**Two-head submerged-arc manipulator on rails**

**Who and why**
- For medium-sized steel fabricators that weld long beams one seam at a time.
- They need a fixed-boom welding manipulator that drives along the beam and lays two lengthwise seams in one pass.

**Welding**
- Two seams, 300 mm to 1.3 m apart with upright torches. The inner seam is from 1.25 m and the outer up to 2.6 m from the track's centre line.
- Weld lines 1.0 to 1.2 m above the rails, with 500 mm of powered height travel per torch.
- Torches set by hand up to 40° either way.
- Each head weighs up to 70 kg with wire, flux and cables.
- Travel 100 to 1900 mm/min. 4 mm wire at up to 5 m/min.
- Must follow bowed beams without hand steering, and recover loose flux.
- Serves both sides of the track, changing over a few times a shift.

**Fits into**
- Crane rails DIN 536 A45, 1430 mm between centres, laid by the customer.
- The chosen wire feeder, held by a 112 mm round neck.
- 400 V three-phase, 16 A. Welding sources stand elsewhere.
- Nothing higher than 3.3 m above the rails. At most 2.4 t, for a 2.5 t hall crane.

**People and surroundings**
- One operator rides along (1200 N with tools), with all controls in reach.
- It must stop when it touches a person on the track. Emergency stop to ISO 13850.
- Indoor hall with flux dust, hot slag and two shifts.

**Business**
- 10 machines a year, built to order.
- Selling price about €95,000 without track and welding sources.
- The maker builds linear axes from its own profiles, the largest 280 × 170 mm. It can't machine a welded frame, and there is no budget for new dies or moulds.

# The design

**What tips, bends and collides**

The work lies beside the track, so everything useful hangs out over one rail. With both heads loaded and run out I estimate about 2 t, with the centre of mass 578 mm from the track's middle. That makes 2000 × 9.81 × 0.578, or 11 to 12 kN m, and I size the column and its bearing for 12. The rail is at 715 mm, so only 137 mm is left before the machine lifts. Weight alone holds it, but not generously. I therefore put four hooks on the base that reach under the rail heads with 1 mm of play.

The second problem is the heads. Tilt is set by hand, so I must allow any angle at any spacing. Take two heads in one plane, 300 mm apart and both leaning outward at 40°. Their motors, 186 mm above the pivots, swing in by 120 mm each. That leaves about 60 mm between the axes of motors 91 mm thick. One plane is out, so I stagger the outer head 500 mm further from the boom. The price is a run 500 mm longer at the end of each beam, and more twist in the boom.

**Boom and column**

A welded steel box is the obvious boom, but it would need 2.7 m of machined seats for its guides, and we can't machine a weldment. Our 280 × 170 profile has straight T-slots already. Its second moment is about 127 × 10⁶ mm⁴. Two loaded carriages of roughly 150 kg each, at the far end of their travel, bend it about 1.4 mm beyond the column head. The stress is only 7 MPa, so stiffness decides. That sag changes slowly, and the seam following has to take it out. The boom is 4000 mm long and is held by ten M12 screws into steel bars in its lower slots.

The column is 280 × 200 × 8 hollow section: 12 kN m over a section modulus of 598 000 mm³ gives 20 MPa. A 45° strut carries the column head forward to 730 mm.

**Turning to the other side**

A slewing motor would save a minute a few times a shift, and the price doesn't allow for that. I use a gearless four-point ball ring, 648 × 440 × 56. Its friction is around 180 N m by estimate, so a push of about 50 N at the boom's end turns it. Twenty M16 screws on a 476 mm circle see 4 × 12 000 / (20 × 0.476), about 5 kN each.

The ring needs flat seats. As the welded frame stays unmachined, the ring sits between two separate ground plates, 870 mm across, bolted to frame and pedestal. A 25 mm pin drops into one of four slots at 348 mm radius. Its 0.04 mm of play each way becomes about 0.4 mm at the outer torch. The cabinet turns with the boom, so only five cables pass down through the ring, and a sliding stop allows them one full turn.

**Along the track**

The base is hollow section and laser-cut plate, welded. Wheels of 200 mm run on the rails, grooved on one rail; on the other their single flange stays clear of the rail, so that an error in gauge doesn't jam them. The loaded rail takes (715 + 578) / 1430, or 90 % of the weight: some 9 kN a wheel. On a 40 mm axle between bearings 176 mm apart that is about 70 MPa at the keyseat.

One 0.37 kW motor drives both front wheels through 450:1. At 1400 rpm that gives 1955 mm/min. Rolling resistance of 2 % needs 40 N m at the axle, against 350 rated. A motor at each wheel would add cost and a second drive to match.

**Across and down**

Each carriage is a 500 × 520 × 25 aluminium plate on eight cam rollers, two in each of four blocks, running on hardened V guides. The outer one is the worst: 70 kg at 1070 mm, taken 135 mm beyond the head's axis to be safe, and the 26 kg slide at 625 mm from the guides make 0.9 kN m. Over 314 mm between guides that is 2.9 kN. The slide stands right in front of one pair of blocks, so with 1.5 kN of weight one roller at 45° can see 0.7 × (2 × 2.9 + 1.5), about 5 kN. Eccentric pins take up the play. Rack, 20-tooth pinion and a 180:1 worm give 1000 N and hold without a brake. Friction of 0.05 on about 10 kN of roller load needs 500 N.

For height, a fixed body with a moving saddle would always hang down in front of the work. I fix the saddle and move the body, which lifts the whole slide clear. Stroke is 600 mm. Head and slide weigh 940 N; the motor could lift 4500 N through its 20 × 5 ball screw, and its servo drive holds it to 2200 N, still over twice the weight. The screw would run back under load, so the motor has a spring brake. On the rails, 687 N at 435 mm over runners 84 mm apart puts 1.8 kN on each, against 17.8 kN rated.

The head turns on a 40 mm stud in a slit clamp, with a dog screw that stops it at 45°. The bought feeder gives 35 N m on a roll of 25 mm radius, or 1400 N, so the roll's grip sets the push on the wire, not the motor. Phenolic plates and bushes keep welding current out of the slide. Two sprung fingers per head feel the work and trim the drives.

**Making ten a year**

No part earns a tool. Frame, pedestal and covers are laser-cut S235, bent or rolled where needed and welded. Carriage and slide plates are routed from aluminium tooling plate, whose faces are already flat. Arms and probe bars are sawn profile. Shafts and torch parts are turned. Motors, rails, screws, feeders and switchgear are bought.

**Assembly and service**

Base first, then ring, pedestal, column, platform and boom. The carriages run on from the tip, their eccentrics are set, and only then do the slides go on. The inner slide's screws are reached through six holes in the boom, so that carriage must be parked in front of them. Cables run in two chains behind the boom. The flux canister lifts off once its lid and strap are undone, and is tipped into the hoppers by hand.

**Check against the brief**

- Seams: met. Upright torches stand 230 to 1790 mm apart; the inner starts at 1102 mm and the outer reaches 2892 mm. With both leaning outward at 35° the closest pair is 704 mm.
- Weld height: met; upright tips cover 782 to 1382 mm above the rails. Height travel: met, 600 mm.
- Tilt: met, 45° each way. The clamp's grip is to be tested.
- Head weight of 70 kg: met on rails and screw by the figures above; the cam rollers, at up to 5 kN, are to be tested.
- Travel speed: 1900 mm/min met. At 100 mm/min the motor turns at only 72 rpm, so smoothness is to be tested.
- Wire: missed until the reels have a place; 4 mm at 5 m/min, by the feeder's rating, is then to be tested. Each slide must carry an insulated holder for one, within the head's 70 kg and under 3.3 m. Where it sits, and how the wire reaches the straightener at every tilt, has to be worked out.
- Seam following: to be tested.
- Flux recovery: missed. Blower, filter and canister are there, but the suction nozzle and its hose from the weld are still to be added. How the nozzle stays behind a tilted torch, and how the hose follows the slide, has to be worked out; then to be tested.
- Both sides: met, by hand; the push is to be measured.
- Rails and feeder neck: met; the wheels run 1430 mm apart, 48 mm grooves take the 45 mm rail head, and the head's band is bored 112 mm. Supply: met; all motors together are rated at about 2.3 kW, and 16 A gives 11 kVA.
- Height: met, about 2.95 m above the rails with a slide fully up.
- Mass: 1.85 t estimated, to be weighed. The lift by the four eyes, with the carriages run in, is to be tried.
- Operator: the platform carries 1200 N, which at a front corner, 615 mm beyond the pedestal's top, puts about 100 MPa on its middle joist against a yield of 235, but its tread is about 775 mm above the rails with no guardrail or step. Missed until both are added. The control panel swings in over the platform's edge lower than a 1.1 m rail would stand, so the rail's run, its gate and the step have to be worked out together.
- Controls: met for welding, as pendant and weld controllers hang on an arm that swings over the platform. Met for the main switch too. In the cabinet's door it could only be worked from the floor, so its handle sits in the cabinet's side wall, 75 mm beyond the platform's edge and about 920 mm above the tread. There it doesn't lock the door, so only electricians hold the key to the door's latch. Missed for the slewing pin and its brakes, which are worked from the floor. May they stay below, where the boom is pushed round anyway? That is for the buyer to say.
- Dust and slag: the slides have bellows, but rack and V guides lie open; to be tested.
- Two shifts: the slides' runners carry only a tenth of their rating; the cam rollers' life at 5 kN has to be worked out.
- Stopping: pressure-sensitive edges at both ends and the stop button open one two-channel relay; to be tested. ISO 13850 isn't shown to be met: the relay cuts the drives, but how it also ends the arc and the wire feed has to be worked out.
- Price: not costed; parts and hours must be added up against the €95,000 before release. Hand slewing, the stock profile, one travel motor and untooled parts serve it.

A slide's motor could push with 4500 N, at peak 7000 N, and that is too much to leave to the PLC alone. Each slide's servo drive therefore has its own current limit, set to 2 A or 2200 N. Since that still crushes a hand, the four pendant switches that move slides and carriages spring back to the middle, and the move ends when one is let go.

Weak spots I can't leave: in seam following nobody holds a switch, and only the PLC stops a slide that overruns its probe or stays at its limit. A slide that stays there must also open the two-channel relay without the PLC, so that its brake closes too; how its drive signals that has to be worked out. And someone must lower the rail hooks before use. Each hook needs a position switch that keeps the two-channel relay open until all four are down, so no carriage can run out unhooked. A hook comes off its screws to be lowered, so the switch must also tell a hook that is down from one left off. Its kind, its place behind the end cover and its wiring have to be worked out.

Open points, not yet in the model that follows:
- Holding up its release: hook switches, the slides' stop without the PLC, guardrail and step, reel holders, suction nozzle, the arc's emergency stop, the rollers' life, the costing and the buyer's answer.

design.py (build123d, millimetres) builds the pieces and their assembly, and ends with product, the parts list, where each made piece names the folder of its shop programs. Part 1 of 7:

FILE: design.py
"""Rail-travelling fixed-boom manipulator with two submerged arc heads. x runs along the boom, y along the track."""
import functools
import math

from build123d import *


X, Y, Z = Vector(1, 0, 0), Vector(0, 1, 0), Vector(0, 0, 1)
LOW = (Align.CENTER, Align.CENTER, Align.MIN)
CUT = Mode.SUBTRACT
PITCH = {3: 0.5, 4: 0.7, 5: 0.8, 6: 1, 8: 1.25, 10: 1.5, 12: 1.75, 14: 2, 16: 2, 20: 2.5}  # ISO 261, coarse
CLEAR = {3: 3.4, 4: 4.5, 5: 5.5, 6: 6.6, 8: 9, 10: 11, 12: 13.5, 16: 17.5, 20: 22}  # ISO 273, medium
SINK = {3: (6.5, 3.5), 5: (9.5, 6), 6: (11, 6.5), 8: (14.5, 9), 10: (17.5, 10.5), 12: (26, 13), 16: (26, 16.5)}  # counterbore, depth
LEAD_IN, LIGHT_WALL, CLINCH_HOLE = 0.5, 2, 8.75
RELIEF, TIP_RELIEF, NOZZLE_RELIEF = (6.2, 2.5), (7.8, 3), (13.2, 4.15)  # diameter and width behind M8, M10 and M16


def grid(xs, ys, zs=(0,)):
    return [(x, y, z) for x in xs for y in ys for z in zs]


def both(size):
    return (-size, size)


def row(count, pitch):
    return [(k - (count - 1) / 2) * pitch for k in range(count)]


def polar(radius, angles, z=0):
    return [(radius * math.cos(math.radians(a)), radius * math.sin(math.radians(a)), z) for a in angles]


def circle_of(diameter, count, first=0):
    return polar(diameter / 2, [first + 360 * k / count for k in range(count)])


def shift(points, x=0, y=0, z=0):
    return [(p[0] + x, p[1] + y, p[2] + z) for p in points]


# Base
BASE_L, BASE_W, BASE_Y = 2700, 1650, -70
SKIRT_Z, FRAME_Z, DECK_T, COVER_T = 50, 280, 20, 3
DECK_Z = FRAME_Z + DECK_T
WAIST_L, WAIST_W, DECK_W, NOSE_R = 1640, 1350, 1100, 120
BEAM_W, BEAM_H, BEAM_T, BEAM_SPAN = 100, 200, 6, 1648
BEAM_Z, SIDE_BEAM_X = FRAME_Z - BEAM_H / 2, (DECK_W - BEAM_W) / 2
CROSS_BEAM_L, RING_BEAM_Y, CABLE_WAY_X, CABLE_WAY_D = 1620, 310, 200, 50
TRUCK_Y = BEAM_SPAN / 2 + BEAM_W
CHEEK_X, CHEEK_T, CHEEK_L, CHEEK_LOW = (634, 753), 15, 330, 45
TIE_H, TIE_T, TIE_Z = 100, 10, 215
TIE_Y = TRUCK_Y + CHEEK_L + TIE_T
EYE_X, EYE_Y, EYE_PLATE_W, EYE_PLATE_L = 515, 1115, 360, 380
EYE_PLATE_AT = (DECK_W / 2 - BEAM_W + EYE_PLATE_W / 2, BEAM_SPAN / 2 + EYE_PLATE_L / 2)
HATCH_FROM, HATCH_TO = 520, 1080
HATCH_Y = (HATCH_FROM + HATCH_TO) / 2
HATCH_SCREWS = shift(grid(both(515), row(5, 118)), y=-10)
COVER_SCREWS = [(770, 1165, 0), (590, 850, 0)]
EDGE_Z, EDGE_SCREWS, EDGE_LEAD_X = 85, grid(row(5, 380), [0]), 190
DUCT_L, DUCT_Z, DUCT_STUD_D = 1060, 255, 20
DUCT_W = (WAIST_W - DECK_W) / 2
CORNER_L = (WAIST_L - DUCT_L) / 2 - 4
CORNER_Y = (WAIST_L + DUCT_L) / 4
DUCT_SCREWS, CORNER_SCREWS = grid([0], row(4, 295), [225]), grid([0], [0], (120, 240))
EDGE_LEAD_D, GROMMET_LIP = 12, 2
SOCKET_AT, SOCKET_SCREWS = (200, -180), grid(both(52), both(16))
SOCKET_EARTH_X = -110

# Travel drive
TRACK_HEAD, TRACK_WEB, TRACK_HEAD_H = 45, 24, 24  # crane rail DIN 536 A45, laid at the site
WHEEL_D, WHEEL_W, WHEEL_HUB_D, WHEEL_L, WHEEL_X, WHEEL_SCREW_AT = 200, 70, 70, 96, 750, 83
WHEEL_FLANGE_D, GROOVE_W, KEEPER_W = 230, TRACK_HEAD + 3, 7  # a plain wheel's one flange stays clear of the rail, and carries it on the shop floor
TRACK_X, TRACK_Z = WHEEL_X - WHEEL_W / 2, (WHEEL_FLANGE_D - WHEEL_D) / 2
AXLE_D, AXLE_Y, AXLE_Z, AXLE_FIT = 40, 1130, WHEEL_FLANGE_D / 2, 0.02
STUB_X, STUB_L, DRIVE_SHAFT_L, CROSS_BOLT_END, CROSS_BOLT_D = 527, 292, 294, 25, 12
DRIVE_TUBE_D, DRIVE_TUBE_T, DRIVE_TUBE_X = 60, 12, DRIVE_SHAFT_L / 2 - 2 * CROSS_BOLT_END  # EN 10305-1
DRIVE_TUBE_L, TUBE_SEAT_L = STUB_X + 2 * CROSS_BOLT_END - DRIVE_TUBE_X, 2 * CROSS_BOLT_END + 3
KEY_W, KEY_H, KEY_L, KEY_SEAT = 12, 8, 70, 5  # DIN 6885 A
WHEEL_KEY_X, KEYWAY_TO = WHEEL_X - WHEEL_L / 2, AXLE_D / 2 + KEY_H - KEY_SEAT + 0.3
UNIT_BOLTS, UNIT_FLANGE = grid(both(72), [0]), 15  # UCFL208
TRAVEL_BOX_W, TRAVEL_RATIOS, TORQUE_PLATE_T = 110, (15, 30), 10
TRAVEL_MOTOR_AT, TRAVEL_BOLTS = (125, 110), circle_of(115, 4, 45)
HOOK_W, HOOK_H, HOOK_T, HOOK_TOE, HOOK_PLAY = 92, 190, 15, 12, 3
HOOK_LIFT, HOOK_BOLTS = 70, grid(both(28), [170])
END_SWITCH_X, END_SWITCH_Z, END_SWITCH_T, END_SWITCH_SCREWS = 330, 180, 30, grid(both(20), [0])  # EN 50047, wide body

# Slewing joint
FLANGE_D, FLANGE_BOLTS = 870, circle_of(820, 12)
SEAT_T, SEAT_WASHER_T, TABLE_T, FOOT_T = 19.5, 3, 24.5, 15
RING_OD, RING_ID, RING_RACE, RING_H, RING_STEP, RING_SINK = 648, 440, 544, 56, 10, 12
RING_INNER_CIRCLE, RING_OUTER_CIRCLE, KEY_WAY_D = 476, 612, 26
RING_INNER_BOLTS, RING_OUTER_BOLTS = circle_of(RING_INNER_CIRCLE, 20, 9), circle_of(RING_OUTER_CIRCLE, 20)
RING_KEY_WAY = [(-RING_INNER_CIRCLE / 2, 0, 0)]  # slewing brings it over each of the inner ring's screws in turn
RING_Z = DECK_Z + SEAT_T
TABLE_Z = RING_Z + RING_H
FOOT_Z = TABLE_Z + TABLE_T
GUARD_D, GUARD_H, CENTRE_HOLE = 756, 52, 280
GREASE_ANGLE, GREASE_Z, GREASE_WAY = 105, 30, 20
SEAT_HOLD = circle_of(640, 4, 45)  # holes that screw the ring seat down while its slots are milled
LOCK_R, PIN_ANGLE, BRAKE_ANGLES, BRAKE_STUD = 348, 180, (140, 220), 110
INDEX_D, INDEX_L, INDEX_LIFT, INDEX_SLOT, INDEX_FIT = 25, 97, 30, (30, 25), 0.04
INDEX_GUIDE, INDEX_GUIDE_SCREWS, INDEX_POCKET = (40, 120, 50), grid([0], both(42)), (35, 32)
DETENT_Z, DETENT_L = -41.5, 12  # its ball springs out under the lifted pin's nose
CLIP_T, CLIP_GROOVE, CLIP_SLOT = 1.2, 23.9, 1.3  # DIN 471
CLIP_Z = -TABLE_T - INDEX_LIFT - CLIP_T
PEG_R, PEG_D, PEG_L, SLIDER_NECK, SLIDER_NECK_L, SLIDER_SLOT, SLIDER_WASHER_T = 180, 40, 34, 29.4, 20, 30, 6
PEG_SHANK, PEG_PRESS, PEG_BUFFER_L = 25, 0.04, 40
STOP_RING_T, STOP_RING_PLAY = 6, 0.6
SLIDER_SWING, SLIDER_PLAY = math.ceil(2 * math.degrees(math.asin(PEG_D / 2 / PEG_R))), math.degrees((SLIDER_SLOT - SLIDER_NECK) / 2 / PEG_R)
SLEW_RANGE = [-180, 180]  # the peg pushes the stop along its slot, which frees one full turn and no more

# Pedestal, column and platform
PEDESTAL_Z = FOOT_Z + FOOT_T
PEDESTAL_W, PEDESTAL_H, PEDESTAL_T, PEDESTAL_LOW, PEDESTAL_HIGH = 320, 300, 10, 660, 1140
PEDESTAL_LEAN = math.degrees(math.atan2((PEDESTAL_HIGH - PEDESTAL_LOW) / 2, PEDESTAL_H))
PEDESTAL_WAY, PEDESTAL_WAY_D = (-150, 110), 100
HAND_HOLE, HAND_HOLE_AT, HAND_HOLE_SCREWS = (200, 150), (60, 150), grid(both(108), both(83))  # for the ring's screws inside the pedestal
TOP_W, TOP_L, TOP_T = 350, 1170, 20
TOP_Z = PEDESTAL_Z + PEDESTAL_H + TOP_T
COLUMN_W, COLUMN_D, COLUMN_T, COLUMN_FOOT_T = 280, 200, 8, 20
COLUMN_BOLTS = grid(row(4, 84), both(142))
COLUMN_Z = TOP_Z + COLUMN_FOOT_T
HEAD_FROM, HEAD_TO, HEAD_W, HEAD_T = -330, 730, 230, 25
STRUT_W, STRUT_T, STRUT_RUN = 100, 5, 456
PLATFORM_W, PLATFORM_FRONT, PLATFORM_BACK, JOIST_END = 1200, -1200, -120, -185
JOIST, JOIST_T, EDGE_BEAM_H = 50, 5, 80
JOIST_X, JOIST_Y, JOIST_L = (PLATFORM_W - JOIST) / 2, (PLATFORM_FRONT + JOIST_END) / 2, JOIST_END - PLATFORM_FRONT
RUNG_Y = (PLATFORM_FRONT + JOIST / 2, -550, JOIST_END - JOIST / 2)
TREAD_Y, TREAD_T, TREAD_PITCH = (PLATFORM_FRONT + PLATFORM_BACK) / 2, 4, 54
TREAD_SCREWS = grid((-JOIST_X, 0, JOIST_X), row(3, 8 * TREAD_PITCH))
HANGER_T, HANGER_BOLTS = 8, grid(both(78), [0], (45, 100))
DOUBLER_W, DOUBLER_T, DOUBLER_Z = 200, 12, (25, 120)

# Boom
BOOM_H, BOOM_W, BOOM_FROM, BOOM_L, BOOM_Z, BOOM_END_T = 280, 170, -550, 4000, 1980, 15
BOOM_TO, BOOM_TOP, BOOM_BOTTOM = BOOM_FROM + BOOM_L, BOOM_Z + BOOM_H / 2, BOOM_Z - BOOM_H / 2
COLUMN_L = BOOM_BOTTOM - HEAD_T - COLUMN_Z
BIG_SLOT, SMALL_SLOT = (14, 7, 26, 15), (10, 4, 20, 9)  # mouth, lip, width and depth of the room behind it
BIG_SLOT_Y, SMALL_SLOT_Z = 55, 100
BOOM_PORTS = grid(both(52), both(98))
SLOT_BAR_W, SLOT_BAR_T = 25, 12
BOOM_BOLT_X = (-295, -215, 215, 295, 705)
GUIDE_W, GUIDE_H, GUIDE_BEVEL, GUIDE_L = 55, 25, 16, 2700
GUIDE_X, GUIDE_SCREWS = BOOM_TO - GUIDE_L / 2, grid(row(14, 200), [0])
MODULE, PINION_TEETH, RACK_TEETH, BACKLASH = 2, 20, 382, 0.12
RACK_FROM, RACK_W, RACK_H, RACK_SCREW_Z = 772, 20, 25, -11
RACK_SINK, SUNK_HEAD = 14, 2.24  # countersunk for ISO 10642 instead of counterbored
TOOTH = math.pi * MODULE
RACK_L, PINION_R = RACK_TEETH * TOOTH, MODULE * PINION_TEETH / 2
RACK_X, RACK_SCREWS = RACK_FROM + RACK_L / 2, grid([*row(12, 200), *both(1140), *both(1180)], [0], [RACK_SCREW_Z])
STOP_L, STOP_T, STOP_H, STOP_SCREWS, BUFFER_L = 70, 22, 25, grid((-59, -39), [0]), 15
TRAY_FROM, TRAY_L, TRAY_Y, TRAY_W, TRAY_H, TRAY_T = -345, 1900, 210, 224, 30, 2
OUTRIGGER_X, OUTRIGGER, OUTRIGGER_L, OUTRIGGER_FOOT_T = (-250, 900, 2050, 3200), 30, 230, 6

# Carriages, from the middle of the plate's face
CARRIAGE_X, CARRIAGE_RANGE = (1615, 2675), ([-600, 960], [-1055, 505])
CARRIAGE_GAP = CARRIAGE_X[1] + CARRIAGE_RANGE[1][1] - CARRIAGE_X[0] - CARRIAGE_RANGE[0][1]  # at which head 1 rises past the spacers at any tilt
PLATE_W, PLATE_H, PLATE_T, PLATE_Y = 500, 520, 25, -135
BLOCK, BLOCK_X, BLOCK_Z, BLOCK_LOW = 110, 190, 200, -50
BLOCK_SCREWS = grid(both(27), [0], both(27))
ECCENTRIC_D, ECCENTRIC_HEAD, ECCENTRIC_L, ECCENTRICITY, ECCENTRIC_SLOT = 15, 20, 14, 0.6, (3.5, 4)
ECCENTRIC_LOCK_SINK = 32
GUIDE_WAY_W, GUIDE_WAY_TOP = 60, BOOM_H / 2 - BLOCK_Z + GUIDE_H + 1.5
ROLLER_D, ROLLER_W, ROLLER_COLLAR, ROLLER_POCKET, ROLLER_STUD, ROLLER_SHANK, ROLLER_X = 32, 14, 0.6, 36, 25, 12, (0, 24)  # KR32
PINION_X, PINION_Z = (-172, -90), BOOM_H / 2 - RACK_H + MODULE - PINION_R
PINION_W, PINION_HUB, PINION_L, PINION_BORE, PINION_Y = 20, 30, 36, 14, 48
PINION_KEY, PINION_KEYWAY_TO = 5, PINION_BORE / 2 + 2.3  # DIN 6885
MOTOR_PLATE_T, MOTOR_PLATE_SCREWS, MESH_SLOT, MESH_PLAY, REGISTER_D = 12, grid(both(45), (28, -85)), 8.6, 1.7, 32
SWITCH_X, LUG_X = (-228, 205), (-181, 181)
BUMPER_L, BUMPER_Z = 25, -38  # where the two carriages would meet
BUMPER_X = CARRIAGE_GAP / 2 - BUMPER_L
GAP_SWITCH_AT, GAP_SWITCH_T, GAP_SWITCH_SCREWS, GAP_LEAD_X = (228, 100), 11, grid(both(12), [0]), 60
SPARE_HOLES = grid((175, 205), [0], (55, 85, 115))
SADDLE_KEY_WAY = 15  # through the boom, to the inner saddle's screws
NIP_GUARD_W, NIP_GUARD_T, NIP_GUARD_Z, NIP_GUARD_BORE, NIP_GUARD_SCREWS = 90, 20, (-38, 14), 52, grid(both(35), [-24])
POST_X, POST_SCREWS, POST_Z, POST_T = 0, grid([0], (0, 20)), 190, 10
BOX_UP, BOX_DEEP, BOX_SCREWS = 163, 160, grid([0], both(15))
CHAIN_PITCH, CHAIN_H, CHAIN_W, CHAIN_PIN, CHAIN_PLAY = 100, 100, 100, 38, 0.2
CHAIN_ANGLES = ([2.8] * 7 + [18, 57, 96, 135, 174] + [180] * 5, [0] * 2 + [18, 57, 90, 123, 162] + [180] * 6)
CHAIN_X, CHAIN_Y, CHAIN_Z = (220, 176), (264, 156), 2338
CHAIN_SCREWS = grid([-100], both(20), [-CHAIN_H / 2])
TRAY_Z = CHAIN_Z - CHAIN_PITCH * sum(math.sin(math.radians(a)) for a in CHAIN_ANGLES[0]) - CHAIN_H / 2 - TRAY_T - CHAIN_PLAY
ANCHOR_X = [c + x + CHAIN_PITCH * sum(math.cos(math.radians(a)) for a in [*angles, 180]) for c, x, angles in zip(CARRIAGE_X, CHAIN_X, CHAIN_ANGLES)]  # the fixed ends
ANCHOR_STUDS, ANCHOR_STUD_L = grid([0], both(20), [-CHAIN_H / 2]), 14
DRIVER_X, DRIVER_W, DRIVER_T, DRIVER_SCREWS = 85, 80, 8, grid(both(22), [0], (-105, -70))
SPACER_W, SPACER_L, SPACER_PORTS = 100, 210, grid(both(35), both(35))
SPACER_FLANGE = (120, 180, 20)
SPACER_STEP = SPACER_L + 2 * SPACER_FLANGE[2]
PROP_T, PROP_L, PROP_H, PROP_SCREWS = 4, 430, 80, grid((26, 54), [0], (-25, -62))

# Slides, from the middle of the body's face
SLIDE_X, SLIDE_OUT, SLIDE_UP, STROKE = (180, -195), (0, 2 * SPACER_STEP), (25, 70), 600
OVERRUN = 10  # from each limit switch to its stop post
SLIDE_ENDS = both(STROKE / 2 + OVERRUN)
SLIDE_W, SLIDE_L, SLIDE_T, SLIDE_DEEP, END_T, END_DEEP = 180, 1040, 20, 90, 25, 82
END_Z = SLIDE_L / 2 - END_T
RAIL_X, RAIL_L, RAIL_W, RAIL_SEAT, RAIL_HOLES = 52, 960, 20, 18, row(16, 60)  # profile rail 20
RUNNER_H, RUNNER_Z, RUNNER_HOLES = 30, 42, grid(both(18), both(16))
SADDLE_L, SADDLE_Y, CHANNEL_W, CHANNEL_Y = 180, RAIL_SEAT + RUNNER_H, 60, 72
SADDLE_BOLTS, SADDLE_DOWELS = grid((-40, 0, 40), both(76)), grid([45], [0]) + grid([-45], [0])
RUNNER_SCREWS = [(x + v, SLIDE_DEEP, z + u) for x in both(RAIL_X) for z in both(RUNNER_Z) for u, v, _ in RUNNER_HOLES]
RUNNER_SINK, DOWEL_D, DOWEL_L = 22, 8, 24
SCREW_Y, SCREW_D, SCREW_LEAD, JOURNAL_D, DRIVE_END_D = 46, 20, 5, 15, 12
NUT_D, NUT_Z, NUT_HOLES = 36, 20, polar(23.5, (0, 45, 135, 180, 225, 315))
NUT_BLOCK_L, NUT_BLOCK_SCREWS = 52, grid(both(22), [0], (-8, -24))
FIXED_BEARING, FLOATING_BEARING = (15, 35, 11), (15, 32, 9)  # 7202 and 6002
SHOULDER_Z = SLIDE_L / 2 - 2 * FIXED_BEARING[2]
TOP_SCREWS, BOTTOM_SCREWS = grid((-76, -28, 28, 76), [SLIDE_T / 2]), grid((-81, -67, 67, 81), [0])
STOP_POST_AT, STOP_POST_L = (-RAIL_X, 60), END_Z - SLIDE_ENDS[1] - SADDLE_L / 2
LIMIT_X, LIMIT_T, LIMIT_SCREWS, LIMIT_POCKET, LIMIT_POCKET_Z = 24, 10, both(14), 20, (-20, 55)  # the nut block runs over the switches' faces
LIMIT_Z = (NUT_Z + STROKE / 2, NUT_Z - NUT_BLOCK_L - STROKE / 2)
WIRE_WAY_X, WIRE_WAY_W, WIRE_WAY_DEEP, WIRE_WAY_Z = 35, 7, 6, (-300, 440)
FACE_HOLES, FACE_SCREW = grid(both(75), [0], (380, 236, -206, -350)), [(75, 0, -55)]
CAP_D, CAP_BORE, CAP_T, STOOL_H = 66, 29, 5, 25
GEARBOX_D, WORM_OFFSET, WORM_Z, GEARBOX_SCREWS = 76, 31, 40, circle_of(50, 4, 45)
MOTOR_D, MOTOR_FROM, MOTOR_L, BRAKE_L, TACHO_L = 76, 48, 142, 45, 45
CARRIAGE_RATIO, SLIDE_RATIO = 180, 15
TERMINAL_X, TERMINAL_Y, TERMINAL_SCREWS = 65, 50, grid([0], both(20))
HOPPER_W, HOPPER_H, HOPPER_TOP, HOPPER_LOW, HOPPER_KNEE, HOPPER_T, HOPPER_Z = 196, 348, 200, 60, 84, 1.5, -262
HOPPER_LEAN = math.degrees(math.atan2(HOPPER_TOP - HOPPER_LOW, HOPPER_H - HOPPER_KNEE))
PILLAR_L, PILLAR_THREAD, PILLARS = 105, 18, grid(both(24), [0], [318]) + grid((-70, 20), [0], [38])
SIEVE_SCREW_UP, SIEVE_TAB, VALVE_X, VALVE_GLAND_AT = 75, 30, -25, (62, -HOPPER_LOW, 38)
VALVE_PLAY, VALVE_SEAL_Z, VALVE_SEAL_H, VALVE_SEAL_T = 0.8, 68, 6, 2.2

# Heads, from the middle of the band
PIVOT_Z, HEAD_OUT, HEAD_TILT, TILT_LIMIT = -470, 265, (35, -35), 45
HEAD_PAYLOAD = 42  # kg of flux, wire and cables: the slide's 70 less the head, hopper and probes
INSULATOR_W, INSULATOR_T, WASHER_T, MOUNT_SCREWS = 108, 8, 1.6, grid(both(40), both(36))
SWIVEL_W, SWIVEL_T, SWIVEL_H, SWIVEL_BOSS, SWIVEL_BOLT, DOG_Z = 100, 14, 56, 56, (33, 38), 26
STUD_D, DOG_R, SLIT, SWIVEL_BOSS_L, NOTCH_W, NOTCH_Z = 40, 16, 2, 82, 8.4, DOG_Z - 2
NECK_D, BAND_D, BAND_T, BAND_BACK, BAND_EAR, BAND_SCREW_X = 112, 134, 28, 80, 20, 78
STUD_L = HEAD_OUT - INSULATOR_T - 2 - BAND_BACK
WIRE_X, ROLL_Z, ROLL_D, FEED_RATIO, FEED_LOW = -93, -105, 50, 142, -165
WIRE_D, ROLL_GROOVE = 4, 2.2  # knurled 90 degree grooves
NIP = round(WIRE_D * math.sqrt(2) - 2 * ROLL_GROOVE, 1)
ROLL_Y, IDLE_Y = -(ROLL_D + NIP) / 2, (ROLL_D - NIP) / 2
IDLE_PIVOT_Z, IDLE_PIVOT_D, IDLE_BACK, IDLE_OPEN = -70, 8, 60, 3
TENSION_AT, TENSION_L = (WIRE_X + 14, IDLE_BACK, -135), 22  # a die spring 16 x 8 of 118 N/mm, 25 long when free
STRAIGHTENER_ROLLS = shift([(10.5, 5, 27), (-10, 5, 43), (10.5, 5, 59)], WIRE_X)  # the middle one bends the wire by 0.5
LUG_T, LUG_BOLT_X, LUG_KEEPER_X, NOZZLE_D, NOZZLE_L, TIP_L = 6, 75, 27, 22, 190, 52
NOZZLE_FLATS, TIP_FLATS = (19, 12, -160), (13, 10, -10)  # across, length and middle
NOZZLE_BORE, NOZZLE_THREAD, TIP_BORE, TIP_THREAD, TIP_FUNNEL, NOZZLE_FUNNEL = 6, 26, 4.3, 16, 7.5, 10  # for 4 mm wire
NOZZLE_Z = FEED_LOW - LUG_T
SLEEVE_L, COLLAR_D, COLLAR_L, CONE_DROP, CONE_SCREW_Z = 102, 36, 34, 16, -8
SLEEVE_D, SLEEVE_BORE, SLEEVE_SCREW_Z, SLEEVE_SCREW_L = 42, 22.5, -45, 30  # the nozzle is drawn bar
SLEEVE_NECK, COLLAR_BORE = 26.9, 27  # the sleeve's neck insulates collar, screw and cone from the nozzle
CONE_NOSE_Z, CONE_NOSE_PRESS = -110, 0.06
CONE_Z = NOZZLE_Z - SLEEVE_L - CONE_DROP
SPOUT_D, SPOUT_L, SPOUT_AT, SPOUT_TURN = 16, 60, (29, 0, -24), (145, 35)  # each spout on its cone's upper side
SPOUT_WALL, SPOUT_SEAT, SPOUT_PLAY, SPOUT_WAY = 1.5, 6, 0.2, 26
PROFILE, PROBE_BAR_L, PROBE_BAR_X, PROBE_BAR_Y, PROBE_BAR_SCREWS = 45, 500, (-128, 50), 31, both(24)
PROBE_X, PROBE_Y, PROBE_Z, PROBE_LEAN = ((-352, -182), (62, 240)), -50, -600, 40
CLAMP_W, CLAMP_L, CLAMP_H, CLAMP_LEVER_Y, CLAMP_PIVOT_Y = 48, 56, 50, -19, 19
CLAMP_WEB = 8  # the slit runs past the bore, and the clamp bends here
HOLDER_T, HOLDER_Y, HOLDER_Z = 15, PROBE_BAR_Y - PROFILE / 2 - PROBE_Y, -SLIDE_L / 2 - PROFILE / 2 - PROBE_Z
ROD_D, ROD_TOP, ROD_L, ROD_PIVOT, ROD_FLAT, ROD_FLAT_W, ROD_FLAT_TO = 18, 30, 247, -203, 7, 26, -163
ROD_CLIP_Z, ROD_GROOVE = 26, 17  # DIN 471
PROBE_W, PROBE_L, PROBE_PIVOT, SENSOR_D, SENSOR_L = 42, 85, 52, 28, 40
SENSOR_FLAT, SENSOR_SCREW_Z = 13, 26  # a set screw on the flat squares the sensor's axes to the body
NOSE_AF, NOSE_T, NOSE_SCREWS, FINGER_L, FINGER_Z = 55, 16, grid(both(15), both(15)), 90, -24
STICK_Z, STICK_TILT, FINGER_THREAD = 7, 8, 10

# Cabinet, from the middle of its back
CABINET_AT, CABINET_W, CABINET_H, CABINET_D, CABINET_T = (-615, 30, 1372), 800, 1000, 300, 1.5
DOOR_D, DOOR_GAP, DOOR_OPEN = 18, 3, 214
SHELL_D = CABINET_D - DOOR_D - DOOR_GAP
LATCH_REACH = DOOR_D + DOOR_GAP + CABINET_T
HINGES, LATCH_Y = grid([-SHELL_D - 2], [CABINET_W / 2 + 8], both(350)), -355
CARRIER_Z, ARM_Z, ARM_PLATE_T = (925, 1813), (925, 1768), 15
ARM_PLATE_BOLTS, PROFILE_PORTS = grid(both(42), both(PROFILE / 2)), grid([0], both(PROFILE / 2))
ARM_FROM = CABINET_AT[0] + PROFILE + ARM_PLATE_T
ARM_L = -COLUMN_W / 2 - ARM_PLATE_T - ARM_FROM
CABINET_BOLTS = grid(both(330), (CARRIER_Z[0] + PROFILE / 2 - CABINET_AT[2], CARRIER_Z[1] - PROFILE / 2 - CABINET_AT[2]))
PANEL_GAP, BACK_PLATE_T, DIN_Y, DIN_SCREWS = 15, 3, (335, 70, -310), grid(row(3, 300), [0])
BOARD_W, BOARD_H, BOARD_T, BOARD_HOLES, BOARD_AT, BOARD_UP = 120, 80, 1.6, grid(both(55), both(35)), grid(both(120), [-130]), 12
EARTH_AT, EARTH_STUD_L = (-200, -410), 12
EARTH_LOOP_Y, EARTH_LOOP_Z = 350, -70  # the door's earth wire crosses in a loop beside the hinges, and lets it open fully
SEAL_SQUEEZE, CAM_RAMP, SHAFT_SQUARE = 2, 3, 6
VENT_AT, VENT_SCREWS = (-165, 355), grid(both(52), both(52))
FAN_Y, FAN_SCREWS, TOWER_AT = -60, circle_of(210, 4, 45), (80, -350)
FLOOR_GLANDS, BACK_GLANDS, GLAND_HOLE, LAMP_H = grid([-5], (-270, -210, 290)), grid([0], (126, 180, 234, 288), [215]), 32.5, 54
# name, width, height, depth, rail, places along it
MODULES = [("Isolator", 54, 85, 75, 0, [301]), ("Breaker", 54, 85, 72, 0, [-228, -170, -112]), ("Contactor", 45, 85, 95, 0, [-50, 0]), ("Safety relay", 23, 100, 115, 0, [45]),
           ("PLC", 130, 100, 80, 0, [135]), ("Control supply", 60, 125, 120, 0, [240]), ("Inverter", 72, 175, 150, 1, [-280]), ("Servo drive", 50, 150, 125, 1, [-180, -110, -40, 30]),
           ("Motor supply", 110, 125, 150, 1, [200]), ("Fuse block", 48, 85, 70, 1, [100, 295]), ("Terminal row", 600, 55, 50, 2, [0])]
SHAFT_UP = 40  # the isolator's shaft leaves its side
HANDLE_AT = (-CABINET_T - PANEL_GAP - BACK_PLATE_T - SHAFT_UP, DIN_Y[0])  # in the side wall, next to the platform
SHAFT_L = CABINET_W / 2 - MODULES[0][-1][0] - MODULES[0][1] / 2 - 8

# Flux unit, from the middle of its tray's top
FLUX_X, FLUX_L, FLUX_W, FLUX_H, FLUX_T, FLUX_UP, FLUX_LEG_D = -268, 700, 420, 60, 3, 70, 34
FLUX_SCREWS = grid((-5, 325), both(BIG_SLOT_Y))
BLOWER_AT, BLOWER_SCREWS = (-192, -50), circle_of(200, 4, 45)
CAN_X, CAN_D, CAN_H, CAN_T, CAN_FLOOR_T = 173, 260, 380, 1, 3  # with lid and strap undone it lifts off, and is tipped into the hoppers
CAN_RING_T, CAN_RING_H, CRADLE_T, CRADLE_Z, LID_CLIPS = 4, 24, 5, (60, 280), (60, 240)
CAN_RING_BORE, CUFF_D, CUFF_BORE, CUFF_L = 254, 68, 47.4, 36  # both are stretched on
FILTER_D, FILTER_L, BAFFLE_W, BAFFLE_H, BAFFLE_R = 190, 160, 66, 90, 102
CAN_INLET_Z, CAN_INLET_TURN, CAN_INLET_D, STRAP_Z, HOSE_D, HOSE_AT, HOSE_BEND = 265, -20, 50, 215, 60, (-62, 40), 65
BLOWER_PORT, BLOWER_PORT_Z, LID_PORT_Z = (112, 20), 150, 26
HOSE_BORE, PORT_BORE, PORT_L = 54, 42, 12
STAND_AT, STAND, STAND_H, STARTER_Z, STARTER_SCREWS, STARTER_FOOT = (40, -120), 50, 310, 225, grid([0], both(45)), 3
STRAP_W, STRAP_T, STAND_FROM_CAN = 25, 2, (STAND_AT[0] - CAN_X, STAND_AT[1])

# Control panel on its support arm
ARM_X, ARM_TURN, ARM_REACH, ARM_RISE, ARM_DROP, ARM_RANGE = 258, 32, 1000, 115, 380, [-60, 0]
ARM_BASE_L, ARM_BASE_T, ARM_BASE_SCREWS, ARM_FOOT_SCREWS = 300, 15, grid(both(125), both(BIG_SLOT_Y)), grid(both(48), both(48))
PANEL_TURN, PANEL_TILT, PANEL_W, PANEL_H, PANEL_T, PANEL_BACK = 15, 12, 800, 370, 5, 55
ARM_TUBE_D, DROP_TUBE_D, ARM_SOCKET, COUPLING_SOCKET = 58, 48, 55, 28
COUPLING_H, COUPLING_SCREWS = 45, grid(both(45), both(20))
CONTROLLER, CONTROLLER_X, CONTROLLER_Z, CONTROLLER_SCREWS = (300, 345, 110), 232, -205, grid(both(130), both(140))
CONTROLLER_KNOBS = grid(both(48), [105])
PENDANT, PENDANT_Z, PENDANT_LID_T, PENDANT_SCREWS, PENDANT_LID_SCREWS = (150, 300, 95), -232, 3, grid([0], both(110)), grid(both(67), both(142))
PENDANT_SWITCHES, STOP_BUTTON_AT, PILOT_AT = grid(row(3, 46), (-103, -56, -9, 38)), (30, 98, 0), (-35, 105, 0)
HELD_SWITCHES, SET_SWITCHES = PENDANT_SWITCHES[:4], PENDANT_SWITCHES[4:]  # the left column moves carriages and slides, and springs back

# Half sections of the turned pieces: radius, height
WHEEL_SECTION = [(AXLE_D / 2 + 1, 0), *[(WHEEL_FLANGE_D / 2 - edge, z) for edge, z in ((1, 0), (0, 1), (0, WHEEL_W - 1), (1, WHEEL_W))], (WHEEL_HUB_D / 2, WHEEL_W),
                 (WHEEL_HUB_D / 2, WHEEL_L - 1), (WHEEL_HUB_D / 2 - 1, WHEEL_L), (AXLE_D / 2 + 1, WHEEL_L), (AXLE_D / 2, WHEEL_L - 1), (AXLE_D / 2, 1)]
PLAIN_SECTION = [*WHEEL_SECTION[:3], (WHEEL_FLANGE_D / 2, KEEPER_W - 1), (WHEEL_FLANGE_D / 2 - 1, KEEPER_W), (WHEEL_D / 2, KEEPER_W), (WHEEL_D / 2, WHEEL_W - 2), (WHEEL_D / 2 - 2, WHEEL_W), *WHEEL_SECTION[5:]]
INDEX_SECTION = [(0, -INDEX_L), (INDEX_D / 2 - 2, -INDEX_L), ((INDEX_D - INDEX_FIT) / 2, 4 - INDEX_L), ((INDEX_D - INDEX_FIT) / 2, 0), (16, 0), (17, 1), (17, 42), (14, 45), (0, 45)]
PEG_SECTION = [(0, -24), (PEG_SHANK / 2 - 0.5, -24), ((PEG_SHANK + PEG_PRESS) / 2, -22), ((PEG_SHANK + PEG_PRESS) / 2, PEG_BUFFER_L), (16, PEG_BUFFER_L), (16, PEG_BUFFER_L + 3), (15, PEG_BUFFER_L + 4), (0, PEG_BUFFER_L + 4)]
SLIDER_SECTION = [(0, -SLIDER_NECK_L), (SLIDER_NECK / 2 - 1, -SLIDER_NECK_L), (SLIDER_NECK / 2, 1 - SLIDER_NECK_L), (SLIDER_NECK / 2, 0), (PEG_D / 2, 0), (PEG_D / 2, PEG_L - 1), (PEG_D / 2 - 1, PEG_L), (0, PEG_L)]
STOP_POST_SECTION = [(0, -12), (3.2, -12), (4, -11.2), (4, 0), (7, 0), (7, STOP_POST_L - 1), (6, STOP_POST_L), (0, STOP_POST_L)]
PILLAR_SECTION = [(0, -14), (3.2, -14), (4, -13.2), (4, 0), (10, 0), (10, PILLAR_L - 0.5), (9.5, PILLAR_L), (0, PILLAR_L)]
BUSH_SECTION = [(4.25, 1 - SWIVEL_T), (5.5, 1 - SWIVEL_T), (6, 1.5 - SWIVEL_T), (6, 0), (9, 0), (9, 4), (4.25, 4)]
NOZZLE_SECTION = [(0, -NOZZLE_L), (NOZZLE_D / 2 - 1, -NOZZLE_L), (NOZZLE_D / 2, 1 - NOZZLE_L), (NOZZLE_D / 2, 0), (8, 0), (8, NOZZLE_THREAD - 1.5), (6.5, NOZZLE_THREAD), (0, NOZZLE_THREAD)]
TIP_SECTION = [(0, -TIP_L), (4, -TIP_L), (7.5, -20), (7.5, 0), (5, 0), (5, 11), (4, 12), (0, 12)]
FINGER_SECTION = [(0, -FINGER_L), (1.5, -FINGER_L), (3.5, 1.2 - FINGER_L), (5, 5 - FINGER_L), (5, -0.5), (4.5, 0), (0, 0)]
CONE_SECTION = [(12.5, CONE_NOSE_Z), (15, CONE_NOSE_Z), (17, -104), (37, -40), (37, -32), (21, -16), (21, 0), (COLLAR_D / 2 + 0.5, 0), (COLLAR_D / 2, -0.5), (COLLAR_D / 2, -72), (14, -93), (14, -95), (12.5, -95)]
CONE_NOSE_SECTION = [(9, -16), (10, -16), (14, -7), (14, 0), (12.5 + CONE_NOSE_PRESS / 2, 0), (12.5 + CONE_NOSE_PRESS / 2, 7), (12.2, 8), (11.5, 8), (11, 7), (11, -6), (9, -14)]

# Fasteners: standard, thread, length
CAP, BUTTON, SUNK, HEX, GRUB, NUT, NYLOC = "ISO4762", "ISO7380", "ISO10642", "ISO4017", "ISO4026", "ISO4032", "ISO7040"
FASTENERS = {
    "Bearing bolt": (HEX, 14, 30), "Wheel set screw": (GRUB, 10, 12), "Cross nut": (NYLOC, 10), "Torque screw": (CAP, 8, 25), "Hook bolt": (HEX, 10, 30), "End switch screw": (CAP, 4, 40),
    "Edge screw": (BUTTON, 5, 10), "Cover screw": (BUTTON, 8, 16), "Hatch screw": (BUTTON, 8, 12), "Duct screw": (BUTTON, 8, 16), "Socket screw": (CAP, 4, 12), "Socket nut": (NUT, 4),
    "Seat bolt": (HEX, 16, 40), "Inner ring screw": (CAP, 16, 50), "Outer ring screw": (CAP, 16, 50), "Flange bolt": (CAP, 16, 60), "Flange nut": (NUT, 16),
    "Index guide screw": (CAP, 16, 55), "Pedestal cover screw": (BUTTON, 6, 12), "Slider bolt": (CAP, 16, 80), "Slider nut": (NYLOC, 16), "Nip guard screw": (CAP, 6, 25),
    "Eccentric lock screw": (GRUB, 8, 40), "Gap switch screw": (CAP, 3, 16), "Chain nut": (NYLOC, 6), "Anchor nut": (NYLOC, 6),
    "Column bolt": (HEX, 16, 40), "Platform bolt": (HEX, 12, 30), "Tread screw": (BUTTON, 5, 10), "Boom bolt": (CAP, 12, 45), "Guide screw": (CAP, 10, 35), "Rack screw": (SUNK, 6, 35),
    "Boom end screw": (CAP, 10, 25), "Stop screw": (CAP, 8, 25), "Lug screw": (CAP, 8, 30), "Outrigger screw": (CAP, 8, 16), "Block screw": (CAP, 12, 30), "Pinion set screw": (GRUB, 5, 6),
    "Gearbox screw": (CAP, 5, 16), "Motor plate screw": (CAP, 8, 25), "Post screw": (CAP, 6, 25), "Box screw": (CAP, 5, 20), "Driver screw": (CAP, 8, 25), "Chain screw": (CAP, 6, 25),
    "Spacer screw": (CAP, 10, 35), "Spacer root screw": (CAP, 8, 40), "Spacer bolt": (CAP, 8, 50), "Spacer nut": (NUT, 8), "Prop screw": (CAP, 8, 20),
    "Saddle screw": (CAP, 8, 40), "Outer saddle screw": (CAP, 8, 35), "Rail screw": (CAP, 5, 20), "Runner screw": (CAP, 5, 25), "Nut screw": (CAP, 6, 20), "Nut block screw": (CAP, 6, 20),
    "Top plate screw": (CAP, 6, 30), "Bottom plate screw": (CAP, 6, 25), "Stool screw": (CAP, 5, 65), "Limit screw": (CAP, 3, 12), "Face screw": (CAP, 8, 10), "Terminal box screw": (CAP, 5, 35),
    "Hopper screw": (BUTTON, 8, 12), "Valve screw": (CAP, 8, 75), "Sieve screw": (BUTTON, 6, 10),
    "Mount screw": (CAP, 8, 40), "Swivel bolt": (CAP, 10, 55), "Dog screw": (CAP, 8, 16), "Band screw": (CAP, 8, 35), "Lug bolt": (HEX, 12, 30), "Lug nut": (NUT, 12), "Cone screw": (GRUB, 5, 8),
    "Lug keeper screw": (CAP, 6, 16), "Sensor screw": (GRUB, 4, 8), "Bar screw": (CAP, 8, 60), "Holder screw": (CAP, 8, 25), "Probe screw": (CAP, 6, 25), "Nose screw": (CAP, 3, 20),
    "Arm screw": (CAP, 8, 25), "Arm root screw": (CAP, 8, 25), "Carrier screw": (CAP, 8, 25), "Cabinet screw": (CAP, 8, 12), "Top-hat screw": (BUTTON, 5, 10), "Board screw": (CAP, 3, 6),
    "Top-hat nut": (NUT, 5), "Earth nut": (NYLOC, 6), "Coupling nut": (NYLOC, 6),
    "Vent screw": (BUTTON, 4, 10), "Fan screw": (BUTTON, 5, 10), "Flux tray screw": (CAP, 10, 90), "Blower screw": (CAP, 8, 16), "Starter screw": (CAP, 5, 12),
    "Arm base screw": (CAP, 10, 35), "Arm foot screw": (CAP, 8, 25), "Coupling screw": (CAP, 6, 25), "Controller screw": (BUTTON, 6, 12), "Pendant screw": (BUTTON, 6, 12), "Lid screw": (BUTTON, 4, 12),
}
PLATED = ("Cover screw", "Hatch screw", "Duct screw", "Seat bolt", "Flange bolt", "Flange nut", "Platform bolt", "Rack screw", "Prop screw", "Spacer root screw", "Spacer bolt", "Spacer nut",
          "Face screw", "Hopper screw", "Valve screw", "Sieve screw", "Mount screw", "Probe screw")


# ---- Features

def aim(point, way):
    """A place at the point whose z runs along way."""
    return Location(Plane(point, z_dir=way))


def frame(point, x, z):
    return Location(Plane(point, x_dir=x, z_dir=z))


def block(xs, ys, zs, mode=Mode.ADD):
    with Locations((sum(xs) / 2, sum(ys) / 2, sum(zs) / 2)):
        Box(abs(xs[1] - xs[0]), abs(ys[1] - ys[0]), abs(zs[1] - zs[0]), mode=mode)


def boss(points, way, d, length, mode=Mode.ADD):
    with Locations(*[aim(p, way) for p in points]):
        Cylinder(d / 2, length, align=LOW, mode=mode)


def disc(d, z0, z1, mode=Mode.ADD):
    boss([(0, 0, z0)], Z, d, z1 - z0, mode)


def drill(points, way, d, depth):
    boss(points, way, d, depth, CUT)


def tap(points, way, d, depth, pitch=None):
    """A blind tapped hole: the tap drill goes three pitches deeper, and leaves its point."""
    pitch = pitch or PITCH[d]
    core, deep = round(d - pitch + 0.01, 1), depth + 3 * pitch
    drill(points, way, d, depth)
    drill(points, way, core, deep)
    with Locations(*[aim(Vector(p) + way * deep, way) for p in points]):
        Cone(core / 2, 0, 0.3 * core, align=LOW, mode=CUT)


def counterbore(points, way, thread, length, depth=None):
    drill(points, way, CLEAR[thread], length)
    drill(points, way, SINK[thread][0], depth or SINK[thread][1])


def seat(points, way, d, depth):
    """A fitted bore with its lead-in."""
    drill(points, way, d, depth)
    with Locations(*[aim(p, way) for p in points]):
        Cone(d / 2 + LEAD_IN, d / 2, LEAD_IN, align=LOW, mode=CUT)


def outline(points):
    """A sketch of the polygon, facing +z whichever way its corners are listed."""
    points = list(points)
    turn = sum(a[0] * b[1] - a[1] * b[0] for a, b in zip(points, points[1:] + points[:1]))
    with BuildSketch(mode=Mode.PRIVATE) as sketch:
        Polygon(*(points if turn > 0 else points[::-1]), align=None)
    return sketch.sketch


def turned(section, mode=Mode.ADD):
    revolve(Plane.XZ * outline(section), Axis.Z, mode=mode)


def hexagon(across, z0, z1, mode=Mode.ADD):
    corners = [p[:2] for p in circle_of(2 * across / math.sqrt(3), 6)]
    extrude(Plane.XY.offset(z0) * outline(corners), z1 - z0, mode=mode)


def sector(r0, r1, z0, z1, start, sweep, mode=Mode.ADD):
    revolve(Rot(0, 0, start) * (Plane.XZ * outline([(r0, z0), (r1, z0), (r1, z1), (r0, z1)])), Axis.Z, sweep, mode=mode)


def folded(points, t, r):
    """The section of a sheet that lies to the left of the line through the points, bent to the inner radius r."""
    line = [Vector(*p) for p in points]
    ways = [(b - a).normalized() for a, b in zip(line, line[1:])]
    lefts = [Z.cross(w) for w in ways]
    other = [p + (a + b) * (t / (1 + a.dot(b))) for p, a, b in zip(line, lefts[:1] + lefts, lefts + lefts[-1:])]
    with BuildSketch(mode=Mode.PRIVATE) as sketch:
        Polygon(*[(p.X, p.Y) for p in line + other[::-1]], align=None)
        for k in range(1, len(line) - 1):
            inner, outer = (other[k], line[k]) if ways[k - 1].cross(ways[k]).Z > 0 else (line[k], other[k])
            fillet(sketch.vertices().sort_by_distance(inner)[0], r)
            fillet(sketch.vertices().sort_by_distance(outer)[0], r + t)
    return sketch.sketch


def plate(w, h, t, r=3, at=(0, 0, 0), mode=Mode.ADD):
    with BuildSketch(mode=Mode.PRIVATE) as sketch:
        RectangleRounded(w, h, r) if r else Rectangle(w, h)
    extrude(Pos(at) * sketch.sketch, t, mode=mode)


def hollow_section(w, h, wall, length):
    """EN 10219 tube along z, about its middle."""
    with BuildSketch(mode=Mode.PRIVATE) as sketch:
        RectangleRounded(w, h, 2 * wall)
        RectangleRounded(w - 2 * wall, h - 2 * wall, wall, mode=CUT)
    extrude(sketch.sketch, length / 2, both=True)


def tee_slot(mouth, lip, width, depth, taper=0):
    """The section of a T-slot in a face that looks along +y."""
    half = [(mouth / 2, 0), (mouth / 2, -lip), (width / 2, -lip), *([(width / 2, taper - lip - depth)] if taper else []), (width / 2 - taper, -lip - depth)]
    return outline(half + [(-x, y) for x, y in half[::-1]])


def keyseat(radius, z, width, length, depth):
    with BuildSketch(mode=Mode.PRIVATE) as sketch:
        SlotOverall(length, width, rotation=90)
    extrude(Pos(radius, 0, z) * (Plane.YZ * sketch.sketch), -depth, mode=CUT)


def spanner_flats(across, length, z):
    for side in both(1):
        block((side * across / 2, side * across), both(across), (z - length / 2, z + length / 2), CUT)


def shaft_section(d, z0, z1, edge=1):
    return [(0, z0), (d / 2 - edge, z0), (d / 2, z0 + edge), (d / 2, z1 - edge), (d / 2 - edge, z1), (0, z1)]


def sleeve_section(d, bore, length, edge=LEAD_IN):
    return [(bore / 2 + edge, 0), *shaft_section(d, 0, length, edge)[1:-1], (bore / 2 + edge, length), (bore / 2, length - edge), (bore / 2, edge)]


def make_sleeve(d, bore, length):
    with BuildPart() as part:
        turned(sleeve_section(d, bore, length))
    return part.part


def make_tube(w, h, wall, length):
    with BuildPart() as part:
        hollow_section(w, h, wall, length)
    return part.part


# ---- Standard parts

@functools.cache
def make_fastener(standard, d, length=0):
    key = {3: 2.5, 4: 3, 5: 4, 6: 5, 8: 6, 10: 8, 12: 10, 14: 12, 16: 14}[d]
    with BuildPart() as part:
        if length:
            turned([(0, -length), (d / 2 - min(0.12 * d, 0.6), -length), (d / 2, min(0.12 * d, 0.6) - length), (d / 2, 0), (0, 0)])
        if standard == CAP:
            r = {3: 5.5, 4: 7, 5: 8.5, 6: 10, 8: 13, 10: 16, 12: 18, 16: 24}[d] / 2
            turned([(0, 0), (r, 0), (r, 0.9 * d), (r - 0.09 * d, d), (0, d)])
            hexagon(key, 0.45 * d, d, CUT)
        elif standard == BUTTON:
            r, h = {4: 7.6, 5: 9.5, 6: 10.5, 8: 14}[d] / 2, 0.55 * d
            turned([(0, 0), (r, 0), (r, 0.15 * h), (0.9 * r, 0.42 * h), (0.7 * r, 0.76 * h), (0.45 * r, h), (0, h)])
            hexagon({4: 2.5, 5: 3, 6: 4, 8: 5}[d], 0.35 * h, h, CUT)
        elif standard == SUNK:
            turned([(0, 0), (SUNK_HEAD * d / 2, 0), (0, -SUNK_HEAD * d / 2)])
            hexagon(key - 1, -0.4 * d, 0, CUT)
        elif standard == GRUB:
            hexagon(d / 2, -0.4 * d, 0, CUT)
        else:
            across, head, nut = {4: (7, 2.8, 3.2), 5: (8, 3.5, 4.7), 6: (10, 4, 5.2), 8: (13, 5.3, 6.8), 10: (16, 6.4, 8.4), 12: (18, 7.5, 10.8), 14: (21, 8.8, 12.8), 16: (24, 10, 14.8)}[d]
            hexagon(across, 0, head if length else nut)
            if standard == NYLOC:
                turned([(0, nut), (0.47 * across, nut), (0.4 * across, nut + 0.3 * d), (0, nut + 0.3 * d)])
            if not length:
                disc(d, 0, 2 * nut, CUT)
    return part.part


def make_pin(d, length):
    with BuildPart() as part:
        turned(shaft_section(d, 0, length, 0.1 * d))
    return part.part


def make_key(w, h, length):
    with BuildPart() as part:
        with BuildSketch(Plane.YZ):
            SlotOverall(length, w, rotation=90)
        extrude(amount=h)
    return part.part


def make_slot_nut():
    with BuildPart() as part:
        extrude(Plane.YZ * outline([(-9.5, 0), (9.5, 0), (9.5, -3.5), (5.5, -7.5), (-5.5, -7.5), (-9.5, -3.5)]), 9.5, both=True)
        block(both(9.5), both(4.8), (0, 2))
        disc(8, -7.5, 2, CUT)
    return part.part


def make_thin_nut(d, across, height):
    with BuildPart() as part:
        hexagon(across, 0, height)
        disc(d, 0, height, CUT)
    return part.part


def make_gland(thread, bore, across):
    with BuildPart() as part:
        turned([(0, -9), (thread / 2, -9), (thread / 2, 7), (across / 2, 7), (across / 2, 0.8 * across + 3), (across / 2 - 3, 0.8 * across + 7), (0, 0.8 * across + 7)])
        hexagon(across, 0, 5)
        disc(bore, -9, across + 7, CUT)
    return part.part


def make_eye_bolt():
    with BuildPart() as part:  # DIN 580 M20
        turned([(0, -30), (8.5, -30), (10, -28.5), (10, 0), (20, 0), (20, 6), (5, 14), (0, 14)])
        with Locations(Location((0, 0, 36.5), (90, 0, 0))):
            Torus(28, 8)
    return part.part


def make_stud(d, length, collar):
    with BuildPart() as part:
        turned([(0, -length), (0.4 * d, -length), (d / 2, 0.1 * d - length), (d / 2, 0), (collar / 2, 0), (collar / 2, 6), (0, 6)])
    return part.part

def make_lever(length, hub):
    with BuildPart() as part:
        for x, z, w, h in [(0, 1.0, 0.6, 0.5), (0.35, 1.25, 0.54, 0.42), (1, 1.85, 0.7, 0.36)]:
            with BuildSketch(Plane((x * length, 0, z * hub), x_dir=Y, z_dir=X)):
                RectangleRounded(w * hub, h * hub, 0.14 * hub)
        loft(ruled=True)
        turned([(0, 6), (hub / 2, 6), (0.45 * hub, 1.35 * hub), (0.36 * hub, 1.45 * hub), (0, 1.45 * hub)])
    return part.part


def make_star_knob():
    with BuildPart() as part:  # DIN 6336, 40
        turned([(0, 6), (8, 6), (9, 13), (20, 16), (20, 24), (16, 27), (0, 27)])
        drill(circle_of(46, 7), Z, 13, 30)
    return part.part


def make_bearing_ring(size, outer):
    bore, outside, width = size
    race = (bore + outside) / 4
    with BuildPart() as part:
        if outer:
            disc(outside, 0, width)
            turned([(0, 0), (race - 0.95, 0), (race - 0.95, 0.3 * width), (race + 1.05, width / 2), (race - 0.95, 0.7 * width), (race - 0.95, width), (0, width)], CUT)
        else:
            turned([(bore / 2, 0), (race - 1, 0), (race - 1, 0.3 * width), (race + 1, width / 2), (race - 1, 0.7 * width), (race - 1, width), (bore / 2, width)])
    return part.part


# ---- Base

def make_side_beam():
    with BuildPart() as part:
        hollow_section(BEAM_W, BEAM_H, BEAM_T, BEAM_SPAN)
        drill([(0, -BEAM_H / 2, 0)], Y, 9, BEAM_T)  # vent for welding
    return part.part


def make_cross_beam(length=CROSS_BEAM_L):
    with BuildPart() as part:
        hollow_section(BEAM_W, BEAM_H, BEAM_T, length)
        drill(grid([-BEAM_W / 2], [0], both(CABLE_WAY_X)), X, CABLE_WAY_D, BEAM_W)
    return part.part


def make_ring_beam():
    return make_cross_beam(DECK_W - 2 * BEAM_W)


def make_grommet(hole, bore, wall):
    """Pushed in from +z until its barb springs out behind the wall."""
    r, lip = hole / 2, GROMMET_LIP
    with BuildPart() as part:
        turned([(bore / 2, lip), (r + 1, lip), (r + lip, 0), (r, 0), (r, -wall), (r + 0.8, -wall), (r - 0.5, -wall - lip), (bore / 2, -wall - lip)])
    return part.part


def make_deck():
    """Carries the ring; its four arms lie on the side beams, under the hatches."""
    with BuildPart() as part:
        with BuildSketch():
            Rectangle(DECK_W, BEAM_SPAN)
            with Locations(*[(0, side * (HATCH_FROM + 20 + BEAM_SPAN / 4)) for side in both(1)]):
                RectangleRounded(DECK_W - 2 * BEAM_W, BEAM_SPAN / 2, 30, mode=CUT)
            with Locations((0, -BASE_Y)):
                Circle(RING_RACE / 2, mode=CUT)
        extrude(amount=DECK_T)
        drill(shift(FLANGE_BOLTS, y=-BASE_Y), Z, 16, DECK_T)
        drill([(x, side * (HATCH_Y + y), 0) for x, y, _ in HATCH_SCREWS if HATCH_Y + y < BEAM_SPAN / 2 for side in both(1)], Z, 8, DECK_T)
    return part.part


def make_cheek():
    axle, top = AXLE_Y - TRUCK_Y, FRAME_Z - AXLE_Z
    with BuildPart() as part:
        extrude(outline([(-axle, BEAM_Z - BEAM_H / 2 - AXLE_Z), (-110, CHEEK_LOW - AXLE_Z), (CHEEK_L - axle, CHEEK_LOW - AXLE_Z), (CHEEK_L - axle, top), (-axle, top)]), CHEEK_T)
        disc(AXLE_D + 16, 0, CHEEK_T, CUT)
        drill(UNIT_BOLTS, Z, 14, CHEEK_T)
    return part.part


def make_tie():
    with BuildPart() as part:
        plate(2 * (CHEEK_X[1] + CHEEK_T) + 20, TIE_H, TIE_T)
        drill([p for x in both(TRACK_X) for p in shift(HOOK_BOLTS, x, TRACK_Z - TIE_Z)], Z, 10, TIE_T)
        drill(shift(END_SWITCH_SCREWS, END_SWITCH_X, END_SWITCH_Z - TIE_Z), Z, 4, TIE_T)
    return part.part


def make_rail_hook():
    """Its origin is the middle of the rail's top. The toe reaches under the head, and the edge over the rail sweeps it."""
    side, neck, head, under = HOOK_W / 2, TRACK_WEB / 2 + HOOK_PLAY, TRACK_HEAD / 2 + HOOK_PLAY, -TRACK_HEAD_H - 1
    with BuildPart() as part:
        with BuildSketch() as sketch:
            add(outline([(side, HOOK_PLAY), (side, HOOK_H), (-side, HOOK_H), (-side, under - HOOK_TOE), (-neck, under - HOOK_TOE), (-neck, under), (-head, under), (-head, HOOK_PLAY)]))
            fillet(sketch.vertices(), 3)
        extrude(amount=HOOK_T)
        drill(HOOK_BOLTS + shift(HOOK_BOLTS, y=-HOOK_LIFT), Z, CLEAR[10], HOOK_T)
    return part.part


def make_end_switch():
    """Its roller lever hangs along -y, and meets a cam at the track's end."""
    with BuildPart() as part:
        plate(56, 50, END_SWITCH_T, 3, at=(0, -15, 0))
        plate(30, 32, END_SWITCH_T, 3, at=(0, -55, 0))
        plate(12, 70, 4, 5, at=(0, -86, END_SWITCH_T))
        boss([(0, -115, END_SWITCH_T - 8)], Z, 18, 8)
        drill(END_SWITCH_SCREWS, Z, CLEAR[4], END_SWITCH_T)
    return part.part


def make_eye_plate():
    x, y = EYE_PLATE_AT
    hatch = [p for p in shift(HATCH_SCREWS, y=HATCH_Y) if p[0] > 0 and p[1] > BEAM_SPAN / 2]
    with BuildPart() as part:
        plate(EYE_PLATE_W, EYE_PLATE_L, DECK_T)
        plate(200, 190, DECK_T, 20, at=(25, 10, 0), mode=CUT)  # way to the wheel
        drill([(EYE_X - x, EYE_Y - y, 0)], Z, 20, DECK_T)
        drill(shift(COVER_SCREWS + hatch, -x, -y), Z, 8, DECK_T)
    return part.part
